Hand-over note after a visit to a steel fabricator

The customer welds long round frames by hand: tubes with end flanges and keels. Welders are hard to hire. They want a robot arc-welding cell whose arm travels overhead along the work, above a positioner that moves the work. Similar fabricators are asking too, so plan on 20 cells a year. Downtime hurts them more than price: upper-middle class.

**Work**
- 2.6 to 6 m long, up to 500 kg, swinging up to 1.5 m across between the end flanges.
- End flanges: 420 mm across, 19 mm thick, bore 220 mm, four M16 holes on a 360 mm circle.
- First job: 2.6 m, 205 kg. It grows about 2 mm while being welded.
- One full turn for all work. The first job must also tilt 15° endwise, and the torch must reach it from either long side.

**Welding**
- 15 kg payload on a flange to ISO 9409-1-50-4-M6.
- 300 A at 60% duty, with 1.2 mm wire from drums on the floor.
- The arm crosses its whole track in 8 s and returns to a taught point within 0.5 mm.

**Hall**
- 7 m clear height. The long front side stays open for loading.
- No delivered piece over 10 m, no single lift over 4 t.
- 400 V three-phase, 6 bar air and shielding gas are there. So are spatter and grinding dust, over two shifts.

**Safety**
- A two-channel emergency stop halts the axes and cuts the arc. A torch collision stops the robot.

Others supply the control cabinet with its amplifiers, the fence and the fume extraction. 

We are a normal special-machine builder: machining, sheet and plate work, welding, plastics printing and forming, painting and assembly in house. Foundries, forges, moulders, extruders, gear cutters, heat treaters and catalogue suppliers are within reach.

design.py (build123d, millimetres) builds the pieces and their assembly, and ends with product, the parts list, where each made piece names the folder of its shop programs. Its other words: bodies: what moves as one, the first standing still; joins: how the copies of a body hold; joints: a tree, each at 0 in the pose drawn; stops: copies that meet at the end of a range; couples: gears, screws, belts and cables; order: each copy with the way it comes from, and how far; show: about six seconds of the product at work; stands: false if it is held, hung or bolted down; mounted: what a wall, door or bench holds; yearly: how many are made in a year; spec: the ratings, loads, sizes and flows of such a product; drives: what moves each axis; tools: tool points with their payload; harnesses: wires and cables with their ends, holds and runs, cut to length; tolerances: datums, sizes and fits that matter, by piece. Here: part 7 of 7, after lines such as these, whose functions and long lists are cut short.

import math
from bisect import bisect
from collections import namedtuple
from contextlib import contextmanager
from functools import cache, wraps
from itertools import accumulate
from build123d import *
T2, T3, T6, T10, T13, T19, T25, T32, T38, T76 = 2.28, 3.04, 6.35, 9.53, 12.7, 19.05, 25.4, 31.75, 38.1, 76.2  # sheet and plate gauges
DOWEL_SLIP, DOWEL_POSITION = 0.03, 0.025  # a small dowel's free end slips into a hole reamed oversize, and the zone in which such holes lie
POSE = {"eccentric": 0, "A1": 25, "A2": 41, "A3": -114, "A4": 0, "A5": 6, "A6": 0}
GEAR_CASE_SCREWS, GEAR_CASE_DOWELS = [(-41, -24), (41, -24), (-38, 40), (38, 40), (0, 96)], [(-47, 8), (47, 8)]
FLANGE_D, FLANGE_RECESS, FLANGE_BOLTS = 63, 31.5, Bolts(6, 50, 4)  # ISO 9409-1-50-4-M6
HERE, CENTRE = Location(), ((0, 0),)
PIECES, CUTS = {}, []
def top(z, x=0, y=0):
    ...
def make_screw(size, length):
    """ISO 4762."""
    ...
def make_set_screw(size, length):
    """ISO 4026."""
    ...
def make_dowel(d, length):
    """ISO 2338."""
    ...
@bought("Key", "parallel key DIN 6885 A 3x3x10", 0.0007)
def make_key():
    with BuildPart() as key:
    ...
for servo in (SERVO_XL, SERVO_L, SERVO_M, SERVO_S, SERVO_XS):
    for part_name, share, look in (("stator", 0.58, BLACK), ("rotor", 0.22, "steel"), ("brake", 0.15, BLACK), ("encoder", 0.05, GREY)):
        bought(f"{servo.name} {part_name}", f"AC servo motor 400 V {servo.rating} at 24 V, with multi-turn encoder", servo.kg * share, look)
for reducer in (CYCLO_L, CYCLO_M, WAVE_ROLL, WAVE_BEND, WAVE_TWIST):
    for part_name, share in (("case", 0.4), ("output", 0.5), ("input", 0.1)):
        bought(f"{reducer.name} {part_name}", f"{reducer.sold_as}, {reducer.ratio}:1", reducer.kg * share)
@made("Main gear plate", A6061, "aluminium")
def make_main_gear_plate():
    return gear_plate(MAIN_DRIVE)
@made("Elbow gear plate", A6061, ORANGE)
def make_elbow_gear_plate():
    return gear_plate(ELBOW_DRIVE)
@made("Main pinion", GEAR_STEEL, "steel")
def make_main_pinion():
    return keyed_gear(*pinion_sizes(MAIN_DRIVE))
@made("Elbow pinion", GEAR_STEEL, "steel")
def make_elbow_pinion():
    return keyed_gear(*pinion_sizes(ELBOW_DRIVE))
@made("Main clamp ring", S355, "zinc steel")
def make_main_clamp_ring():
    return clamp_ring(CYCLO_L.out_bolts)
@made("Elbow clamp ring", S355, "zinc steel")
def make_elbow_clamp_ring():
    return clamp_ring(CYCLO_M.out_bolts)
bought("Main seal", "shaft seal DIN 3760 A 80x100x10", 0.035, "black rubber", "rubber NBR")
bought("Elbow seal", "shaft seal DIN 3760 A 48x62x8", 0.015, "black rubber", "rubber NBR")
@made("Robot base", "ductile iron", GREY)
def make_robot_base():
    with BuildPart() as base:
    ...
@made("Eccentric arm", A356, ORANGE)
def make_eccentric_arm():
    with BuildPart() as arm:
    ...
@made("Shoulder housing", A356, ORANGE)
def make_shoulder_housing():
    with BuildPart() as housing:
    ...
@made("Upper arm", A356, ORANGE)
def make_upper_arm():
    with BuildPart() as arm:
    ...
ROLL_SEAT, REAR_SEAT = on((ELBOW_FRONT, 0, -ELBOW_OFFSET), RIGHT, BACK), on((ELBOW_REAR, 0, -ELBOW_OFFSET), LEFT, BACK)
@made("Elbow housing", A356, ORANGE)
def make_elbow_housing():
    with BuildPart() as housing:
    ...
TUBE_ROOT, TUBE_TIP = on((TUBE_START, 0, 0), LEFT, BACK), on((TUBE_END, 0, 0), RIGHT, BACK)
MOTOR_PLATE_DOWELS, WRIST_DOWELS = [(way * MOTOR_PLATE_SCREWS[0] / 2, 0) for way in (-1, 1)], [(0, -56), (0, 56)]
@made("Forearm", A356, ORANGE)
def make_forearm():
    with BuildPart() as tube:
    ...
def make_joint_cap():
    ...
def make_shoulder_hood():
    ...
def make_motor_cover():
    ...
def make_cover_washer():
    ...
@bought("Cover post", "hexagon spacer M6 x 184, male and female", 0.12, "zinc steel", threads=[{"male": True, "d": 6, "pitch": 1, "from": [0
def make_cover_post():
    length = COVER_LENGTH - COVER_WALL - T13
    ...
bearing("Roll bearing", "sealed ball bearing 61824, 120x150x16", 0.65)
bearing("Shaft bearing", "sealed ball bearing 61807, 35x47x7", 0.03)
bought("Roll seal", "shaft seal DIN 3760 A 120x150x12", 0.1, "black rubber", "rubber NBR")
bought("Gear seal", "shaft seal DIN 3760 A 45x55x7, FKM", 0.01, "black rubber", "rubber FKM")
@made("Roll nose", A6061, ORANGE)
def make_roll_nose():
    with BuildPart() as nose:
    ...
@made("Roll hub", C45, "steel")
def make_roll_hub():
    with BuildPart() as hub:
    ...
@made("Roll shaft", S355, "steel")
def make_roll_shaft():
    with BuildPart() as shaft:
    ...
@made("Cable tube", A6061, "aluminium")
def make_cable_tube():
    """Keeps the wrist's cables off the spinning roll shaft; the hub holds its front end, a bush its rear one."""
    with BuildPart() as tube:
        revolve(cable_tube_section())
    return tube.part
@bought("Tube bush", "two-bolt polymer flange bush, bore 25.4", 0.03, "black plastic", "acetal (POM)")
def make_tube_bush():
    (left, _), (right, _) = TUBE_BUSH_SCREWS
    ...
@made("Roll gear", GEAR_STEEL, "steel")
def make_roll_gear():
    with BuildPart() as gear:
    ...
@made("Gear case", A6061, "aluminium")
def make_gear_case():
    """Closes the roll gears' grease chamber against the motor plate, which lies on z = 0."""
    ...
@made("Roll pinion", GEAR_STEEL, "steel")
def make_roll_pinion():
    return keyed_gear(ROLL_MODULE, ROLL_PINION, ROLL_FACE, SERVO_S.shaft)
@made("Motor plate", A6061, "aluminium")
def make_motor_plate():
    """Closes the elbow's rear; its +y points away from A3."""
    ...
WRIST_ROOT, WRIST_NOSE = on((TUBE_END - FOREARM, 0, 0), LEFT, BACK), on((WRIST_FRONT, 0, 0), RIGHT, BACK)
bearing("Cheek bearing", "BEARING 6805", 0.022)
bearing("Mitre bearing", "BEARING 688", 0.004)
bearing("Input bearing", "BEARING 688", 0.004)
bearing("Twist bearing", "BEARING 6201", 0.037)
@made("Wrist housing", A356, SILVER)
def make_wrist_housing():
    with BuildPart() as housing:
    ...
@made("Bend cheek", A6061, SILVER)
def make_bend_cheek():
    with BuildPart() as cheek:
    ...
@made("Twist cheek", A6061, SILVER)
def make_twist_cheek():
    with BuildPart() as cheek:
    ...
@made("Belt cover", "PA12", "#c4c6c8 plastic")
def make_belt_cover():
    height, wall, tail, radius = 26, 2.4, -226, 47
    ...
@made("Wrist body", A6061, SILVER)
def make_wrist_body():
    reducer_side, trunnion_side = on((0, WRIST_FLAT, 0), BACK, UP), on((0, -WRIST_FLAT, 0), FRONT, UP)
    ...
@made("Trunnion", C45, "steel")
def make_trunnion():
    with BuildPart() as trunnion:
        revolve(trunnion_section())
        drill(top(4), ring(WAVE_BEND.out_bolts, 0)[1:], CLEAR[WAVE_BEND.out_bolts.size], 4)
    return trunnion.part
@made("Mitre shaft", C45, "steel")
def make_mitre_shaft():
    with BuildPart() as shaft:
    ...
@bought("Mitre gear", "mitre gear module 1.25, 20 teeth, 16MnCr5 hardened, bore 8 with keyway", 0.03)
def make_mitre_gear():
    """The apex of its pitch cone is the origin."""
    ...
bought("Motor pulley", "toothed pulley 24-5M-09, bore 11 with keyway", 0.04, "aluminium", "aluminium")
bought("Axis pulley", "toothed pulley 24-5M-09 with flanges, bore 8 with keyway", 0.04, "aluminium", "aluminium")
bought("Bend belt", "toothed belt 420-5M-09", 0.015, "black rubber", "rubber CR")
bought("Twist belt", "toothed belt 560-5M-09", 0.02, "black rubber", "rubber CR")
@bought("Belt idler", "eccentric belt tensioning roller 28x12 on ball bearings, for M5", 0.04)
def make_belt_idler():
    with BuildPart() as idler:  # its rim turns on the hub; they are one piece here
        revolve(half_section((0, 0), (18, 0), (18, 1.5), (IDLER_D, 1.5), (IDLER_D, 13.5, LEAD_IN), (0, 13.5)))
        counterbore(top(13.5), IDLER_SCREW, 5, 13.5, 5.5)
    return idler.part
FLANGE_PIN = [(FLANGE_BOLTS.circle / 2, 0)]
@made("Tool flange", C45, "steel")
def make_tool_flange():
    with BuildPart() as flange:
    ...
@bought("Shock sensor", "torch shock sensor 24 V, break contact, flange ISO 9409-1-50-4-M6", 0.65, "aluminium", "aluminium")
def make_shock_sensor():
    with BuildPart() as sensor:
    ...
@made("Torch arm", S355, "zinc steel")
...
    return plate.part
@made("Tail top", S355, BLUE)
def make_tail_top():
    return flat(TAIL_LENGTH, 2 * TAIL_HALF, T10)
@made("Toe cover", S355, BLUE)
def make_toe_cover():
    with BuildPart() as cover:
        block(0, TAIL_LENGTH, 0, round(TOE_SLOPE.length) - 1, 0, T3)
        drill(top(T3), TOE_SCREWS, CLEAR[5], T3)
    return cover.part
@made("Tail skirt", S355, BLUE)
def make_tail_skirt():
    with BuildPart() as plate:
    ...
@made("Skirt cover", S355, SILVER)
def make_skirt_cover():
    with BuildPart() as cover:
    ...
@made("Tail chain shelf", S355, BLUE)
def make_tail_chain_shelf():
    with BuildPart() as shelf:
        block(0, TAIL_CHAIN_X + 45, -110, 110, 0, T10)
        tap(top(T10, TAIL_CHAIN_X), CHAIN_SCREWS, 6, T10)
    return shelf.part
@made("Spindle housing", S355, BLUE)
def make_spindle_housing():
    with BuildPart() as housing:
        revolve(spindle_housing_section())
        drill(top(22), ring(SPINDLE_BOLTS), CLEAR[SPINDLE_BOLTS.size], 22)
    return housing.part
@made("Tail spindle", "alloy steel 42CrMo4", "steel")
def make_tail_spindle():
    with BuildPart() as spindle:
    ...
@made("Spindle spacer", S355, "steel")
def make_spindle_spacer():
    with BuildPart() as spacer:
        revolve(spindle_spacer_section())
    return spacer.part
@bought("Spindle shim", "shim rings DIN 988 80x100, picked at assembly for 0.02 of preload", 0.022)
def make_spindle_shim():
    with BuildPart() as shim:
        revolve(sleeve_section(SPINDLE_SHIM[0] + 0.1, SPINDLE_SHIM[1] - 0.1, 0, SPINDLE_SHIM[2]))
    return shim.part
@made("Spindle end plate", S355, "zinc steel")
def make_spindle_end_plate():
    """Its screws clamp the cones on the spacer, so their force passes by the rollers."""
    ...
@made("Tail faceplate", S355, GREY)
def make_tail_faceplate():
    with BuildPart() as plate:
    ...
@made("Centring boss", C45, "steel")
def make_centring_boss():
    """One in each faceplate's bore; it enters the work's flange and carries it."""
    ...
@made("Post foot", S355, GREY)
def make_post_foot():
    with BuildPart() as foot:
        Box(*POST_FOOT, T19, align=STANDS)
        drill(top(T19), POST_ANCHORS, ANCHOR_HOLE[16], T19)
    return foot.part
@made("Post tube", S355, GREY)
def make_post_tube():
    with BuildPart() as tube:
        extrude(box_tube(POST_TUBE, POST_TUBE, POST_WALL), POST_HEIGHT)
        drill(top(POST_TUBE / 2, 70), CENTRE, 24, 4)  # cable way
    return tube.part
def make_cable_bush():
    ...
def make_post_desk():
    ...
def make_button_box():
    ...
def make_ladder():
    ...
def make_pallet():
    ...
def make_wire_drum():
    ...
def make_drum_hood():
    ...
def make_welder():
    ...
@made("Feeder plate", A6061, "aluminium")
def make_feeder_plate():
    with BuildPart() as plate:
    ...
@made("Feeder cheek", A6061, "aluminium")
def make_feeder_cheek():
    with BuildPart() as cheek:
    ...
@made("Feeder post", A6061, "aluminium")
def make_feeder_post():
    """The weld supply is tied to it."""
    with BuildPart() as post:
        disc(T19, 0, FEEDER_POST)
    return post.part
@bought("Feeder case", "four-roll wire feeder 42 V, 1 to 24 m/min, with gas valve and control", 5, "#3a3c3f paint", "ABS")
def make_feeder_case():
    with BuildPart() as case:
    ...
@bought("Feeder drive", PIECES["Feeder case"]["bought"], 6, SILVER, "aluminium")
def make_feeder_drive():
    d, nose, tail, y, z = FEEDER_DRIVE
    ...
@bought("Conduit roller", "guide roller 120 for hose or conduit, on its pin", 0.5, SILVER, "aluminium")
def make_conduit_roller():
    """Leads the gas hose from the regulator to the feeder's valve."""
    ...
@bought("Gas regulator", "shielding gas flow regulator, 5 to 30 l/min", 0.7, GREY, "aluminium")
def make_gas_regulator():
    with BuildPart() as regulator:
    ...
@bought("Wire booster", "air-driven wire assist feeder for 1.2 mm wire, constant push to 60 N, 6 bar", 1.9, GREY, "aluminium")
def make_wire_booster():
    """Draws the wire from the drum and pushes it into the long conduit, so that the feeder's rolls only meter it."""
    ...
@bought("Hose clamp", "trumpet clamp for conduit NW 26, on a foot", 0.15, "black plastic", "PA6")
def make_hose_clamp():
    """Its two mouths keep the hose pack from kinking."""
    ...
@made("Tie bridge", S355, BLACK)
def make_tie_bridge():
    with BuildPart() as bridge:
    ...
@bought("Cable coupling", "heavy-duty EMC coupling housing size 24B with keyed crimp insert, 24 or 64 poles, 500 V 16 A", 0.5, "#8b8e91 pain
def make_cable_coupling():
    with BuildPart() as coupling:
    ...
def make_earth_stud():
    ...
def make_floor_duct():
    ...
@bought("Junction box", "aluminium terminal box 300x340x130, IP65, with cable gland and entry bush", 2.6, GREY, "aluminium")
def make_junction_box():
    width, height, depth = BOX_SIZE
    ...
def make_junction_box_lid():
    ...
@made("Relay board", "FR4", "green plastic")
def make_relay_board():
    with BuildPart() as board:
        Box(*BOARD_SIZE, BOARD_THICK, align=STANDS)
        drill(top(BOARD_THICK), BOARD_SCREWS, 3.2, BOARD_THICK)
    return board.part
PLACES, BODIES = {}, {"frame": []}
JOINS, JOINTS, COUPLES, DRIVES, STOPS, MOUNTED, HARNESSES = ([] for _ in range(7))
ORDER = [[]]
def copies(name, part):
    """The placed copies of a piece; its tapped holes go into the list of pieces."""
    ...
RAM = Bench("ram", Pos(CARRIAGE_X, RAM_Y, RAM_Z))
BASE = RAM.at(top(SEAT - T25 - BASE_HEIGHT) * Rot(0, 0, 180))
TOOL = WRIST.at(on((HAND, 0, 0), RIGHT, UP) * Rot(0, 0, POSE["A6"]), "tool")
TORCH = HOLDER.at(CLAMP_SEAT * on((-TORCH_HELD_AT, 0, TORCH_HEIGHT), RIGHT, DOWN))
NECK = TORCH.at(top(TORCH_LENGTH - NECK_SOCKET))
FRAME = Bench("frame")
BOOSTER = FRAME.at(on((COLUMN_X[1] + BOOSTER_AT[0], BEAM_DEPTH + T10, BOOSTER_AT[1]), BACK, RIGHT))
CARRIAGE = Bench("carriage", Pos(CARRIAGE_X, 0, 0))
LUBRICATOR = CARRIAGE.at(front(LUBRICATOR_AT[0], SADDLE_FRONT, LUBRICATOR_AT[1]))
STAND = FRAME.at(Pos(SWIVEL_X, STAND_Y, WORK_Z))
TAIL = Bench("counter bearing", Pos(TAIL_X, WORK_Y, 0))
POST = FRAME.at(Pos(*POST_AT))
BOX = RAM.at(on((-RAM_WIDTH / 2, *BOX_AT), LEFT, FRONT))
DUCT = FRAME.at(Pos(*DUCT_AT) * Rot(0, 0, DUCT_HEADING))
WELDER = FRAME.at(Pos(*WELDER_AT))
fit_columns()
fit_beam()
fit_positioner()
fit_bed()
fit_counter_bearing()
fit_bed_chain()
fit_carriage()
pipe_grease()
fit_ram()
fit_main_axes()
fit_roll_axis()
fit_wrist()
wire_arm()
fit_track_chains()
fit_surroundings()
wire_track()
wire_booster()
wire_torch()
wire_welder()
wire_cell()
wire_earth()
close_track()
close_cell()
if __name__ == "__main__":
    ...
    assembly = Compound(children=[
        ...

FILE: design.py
        *copies("Post desk", make_post_desk()),  # Post desk
        *copies("Cable bush", make_cable_bush()),  # Cable bush
        *copies("Button box", make_button_box()),  # Button box
        *copies("Pallet", make_pallet()),  # Pallet
        *copies("Wire drum", make_wire_drum()),  # Wire drum
        *copies("Drum hood", make_drum_hood()),  # Drum hood
        *copies("Ladder", make_ladder()),  # Ladder
        *copies("Welder", make_welder()),  # Welder
        *copies("Floor duct", make_floor_duct()),  # Floor duct
        *copies("Earth stud", make_earth_stud()),  # Earth stud
        *copies("Hatch cover", make_hatch_cover()),  # Hatch cover
        *copies("Port cover", make_port_cover()),  # Port cover
        *copies("Joint cap", make_joint_cap()),  # Joint cap
        *copies("Shoulder hood", make_shoulder_hood()),  # Shoulder hood
        *copies("Motor cover", make_motor_cover()),  # Motor cover
        *copies("Cover washer", make_cover_washer()),  # Cover washer
        *copies("Blue hatch cover", make_hatch_cover()),  # Blue hatch cover
        *copies("Junction box lid", make_junction_box_lid()),  # Junction box lid
        *copies("Screw M3x8", make_screw(3, 8)),  # Screw M3x8
        *copies("Screw M4x16", make_screw(4, 16)),  # Screw M4x16
        *copies("Screw M4x22", make_screw(4, 22)),  # Screw M4x22
        *copies("Screw M5x10", make_screw(5, 10)),  # Screw M5x10
        *copies("Screw M5x12", make_screw(5, 12)),  # Screw M5x12
        *copies("Screw M5x16", make_screw(5, 16)),  # Screw M5x16
        *copies("Screw M5x20", make_screw(5, 20)),  # Screw M5x20
        *copies("Screw M5x25", make_screw(5, 25)),  # Screw M5x25
        *copies("Screw M5x40", make_screw(5, 40)),  # Screw M5x40
        *copies("Screw M5x60", make_screw(5, 60)),  # Screw M5x60
        *copies("Screw M5x65", make_screw(5, 65)),  # Screw M5x65
        *copies("Screw M6x10", make_screw(6, 10)),  # Screw M6x10
        *copies("Screw M6x12", make_screw(6, 12)),  # Screw M6x12
        *copies("Screw M6x16", make_screw(6, 16)),  # Screw M6x16
        *copies("Screw M6x20", make_screw(6, 20)),  # Screw M6x20
        *copies("Screw M6x25", make_screw(6, 25)),  # Screw M6x25
        *copies("Screw M6x30", make_screw(6, 30)),  # Screw M6x30
        *copies("Screw M6x40", make_screw(6, 40)),  # Screw M6x40
        *copies("Screw M6x60", make_screw(6, 60)),  # Screw M6x60
        *copies("Screw M8x20", make_screw(8, 20)),  # Screw M8x20
        *copies("Screw M8x25", make_screw(8, 25)),  # Screw M8x25
        *copies("Screw M8x30", make_screw(8, 30)),  # Screw M8x30
        *copies("Screw M8x50", make_screw(8, 50)),  # Screw M8x50
        *copies("Screw M10x30", make_screw(10, 30)),  # Screw M10x30
        *copies("Screw M10x35", make_screw(10, 35)),  # Screw M10x35
        *copies("Screw M10x40", make_screw(10, 40)),  # Screw M10x40
        *copies("Screw M10x60", make_screw(10, 60)),  # Screw M10x60
        *copies("Screw M12x40", make_screw(12, 40)),  # Screw M12x40
        *copies("Screw M12x50", make_screw(12, 50)),  # Screw M12x50
        *copies("Screw M16x45", make_screw(16, 45)),  # Screw M16x45
        *copies("Screw M16x50", make_screw(16, 50)),  # Screw M16x50
        *copies("Screw M16x60", make_screw(16, 60)),  # Screw M16x60
        *copies("Screw M16x80", make_screw(16, 80)),  # Screw M16x80
        *copies("Screw M20x30", make_screw(20, 30)),  # Screw M20x30
        *copies("Screw M20x50", make_screw(20, 50)),  # Screw M20x50
        *copies("Set screw M4x6", make_set_screw(4, 6)),  # Set screw M4x6
        *copies("Set screw M6x8", make_set_screw(6, 8)),  # Set screw M6x8
        *copies("Set screw M12x12", make_set_screw(12, 12)),  # Set screw M12x12

        *copies("Set screw M16x16", make_set_screw(16, 16)),  # Set screw M16x16
        *copies("Set screw M16x40", make_set_screw(16, 40)),  # Set screw M16x40
        *copies("Set screw M20x60", make_set_screw(20, 60)),  # Set screw M20x60
        *copies("Dowel 6x12", make_dowel(6, 12)),  # Dowel 6x12
        *copies("Dowel 6x16", make_dowel(6, 16)),  # Dowel 6x16
        *copies("Dowel 8x20", make_dowel(8, 20)),  # Dowel 8x20
        *copies("Dowel 12x30", make_dowel(12, 30)),  # Dowel 12x30
        *copies("Dowel 20x40", make_dowel(20, 40)),  # Dowel 20x40
    ])

ROBOT_AXES = ("travel", "lift", *POSE)


def move(seconds, *robot, steady=False, **others):
    return {"move": {**dict(zip(ROBOT_AXES, robot)), **others}, "seconds": seconds, "steady": steady}


def close_holes(face, points):
    """A dowel enters at once with its fellow, or with the pilot beside it."""
    return {"features": [{"at": [round(v, 2) for v in (face * top(-2, x, y)).position], "size": "H7", "position": DOWEL_POSITION} for x, y in points]}


product = {
    "name": "Overhead-track arc welding robot cell",
    "yearly": 20,
    "pieces": {name: PIECES[name] for name in PLACES},
    "bodies": BODIES,
    "joins": JOINS,
    "joints": JOINTS,
    "stops": STOPS,
    "couples": COUPLES,
    "drives": DRIVES,
    "tolerances": {"Elbow housing": close_holes(REAR_SEAT, MOTOR_PLATE_DOWELS),
                   "Motor plate": close_holes(top(T13), MOTOR_PLATE_DOWELS + GEAR_CASE_DOWELS),
                   "Gear case": close_holes(HERE, GEAR_CASE_DOWELS),
                   "Forearm": close_holes(TUBE_TIP, WRIST_DOWELS),
                   "Wrist housing": close_holes(WRIST_ROOT, WRIST_DOWELS),
                   "Tool flange": close_holes(HERE, [*FLANGE_PIN, (FLANGE_RECESS / 2, 0)])},
    "tools": [{"on": "Tool flange-1", "at": TOOL.point(), "payload_kg": 15}],
    # The controller stands in a cabinet of its own; its cables end at the couplings on the column, the positioner and the bed.
    # The hall gives air at 6 bar and shielding gas behind the right column, and the guard and fume extraction round the cell
    # Rails: 400 V servo outputs from the cabinet, 9 A (travel, lift, swivel, turn), 6.6 A (eccentric, A1, A2, shift), 3.3 A (A3), 1.2 A (A4), 0.7 A (A5, A6);
    #   24 V 10 A from the cabinet, through an electronic 2 A breaker each for every brake, the relay board, the operator's post and the welder's interface;
    #   42 V 4 A and the arc's 32 V 350 A from the welder, which takes 400 V 22 A from the hall.
    # Each motor has its own servo amplifier, with a brake output and an encoder input; one screened hybrid cable carries U, V, W, PE, the brake and the encoder's twisted pair,
    #   whose inner screen has a pin in every plug (harnesses Track, Arm, Positioner and Counter bearing).
    # Torch cleaner: two outputs and one input of the cabinet, through Track, the relay board and its own cable. Wire feeder: the welder's CAN port, through Weld supply.
    # Welder: job, current and wire speed through Welder bus; arc start and arc on through Welder interface. The arc returns through the faceplate, its two brushes and Weld return.
    # Shock sensor: a break contact, through Hose pack, Weld supply and Welder interface to the cabinet's stop input; feeder and welder only loop it through.
    # Emergency stop: two channels through Operator post to the safety relay, which takes the torque off every amplifier and drops the brakes;
    #   two more of its contacts, through Welder interface, cut the arc and the wire feed.
    "harnesses": HARNESSES,
    "order": ORDER[0],
    "stands": False,
    "mounted": MOUNTED,
    "show": [
        move(0.4, 0, 80, 0, 0, -10, -5, 0, 0, 0),
        move(1.2, -1600, 80, 51, -51, -43, 47, -6, -18, -8, turn=-180),
        move(0.4, -1778, -28),
        move(2, turn=180, steady=True),  # the flange's ring seam
        move(0.7, -1880, 80, 4, 28, -6, 11, 5, -17, 16),
        move(0.3, -2000, 73, 12, 25, -14, 29, 4, -29, 14),
        move(1.4, -600, steady=True),  # the keel's fillet seam
        move(0.3, -480, 80, 4, 28, -6, 11, 5, -17, 16),
        move(0.8, -1000, 80, 20, -10, -35, 10, 70, -50, 120, turn=0, shift=1600),
        move(0.9, -1940, 80, 60, -61, -44, 54, -1, -7, -1, swivel=20),
        move(0.5, -1940, -287),
        move(1.1, turn=-120, steady=True),  # the cover pass, with the work tilted
        move(0.4, -1940, 80),
        move(1.1, -1000, 80, 79, 13, -142.6, -23.1, 46.1, -24.5, 69.2),
        move(0.4, -1000, 80, 84.1, 12.6, -154.3, -18.2, 43.6, -21.1, 63.8),  # the nozzle enters the cleaner
    ],
    "spec": {"grams": 15_000_000, "volts": 400,
             "flows": [{"of": "shielding gas", "bar": 0.5, "in": TORCH.point(0, 3.9, 6), "out": NECK.at(NECK_END).point(0, 5.6, 42), "bore": 1}]},
}
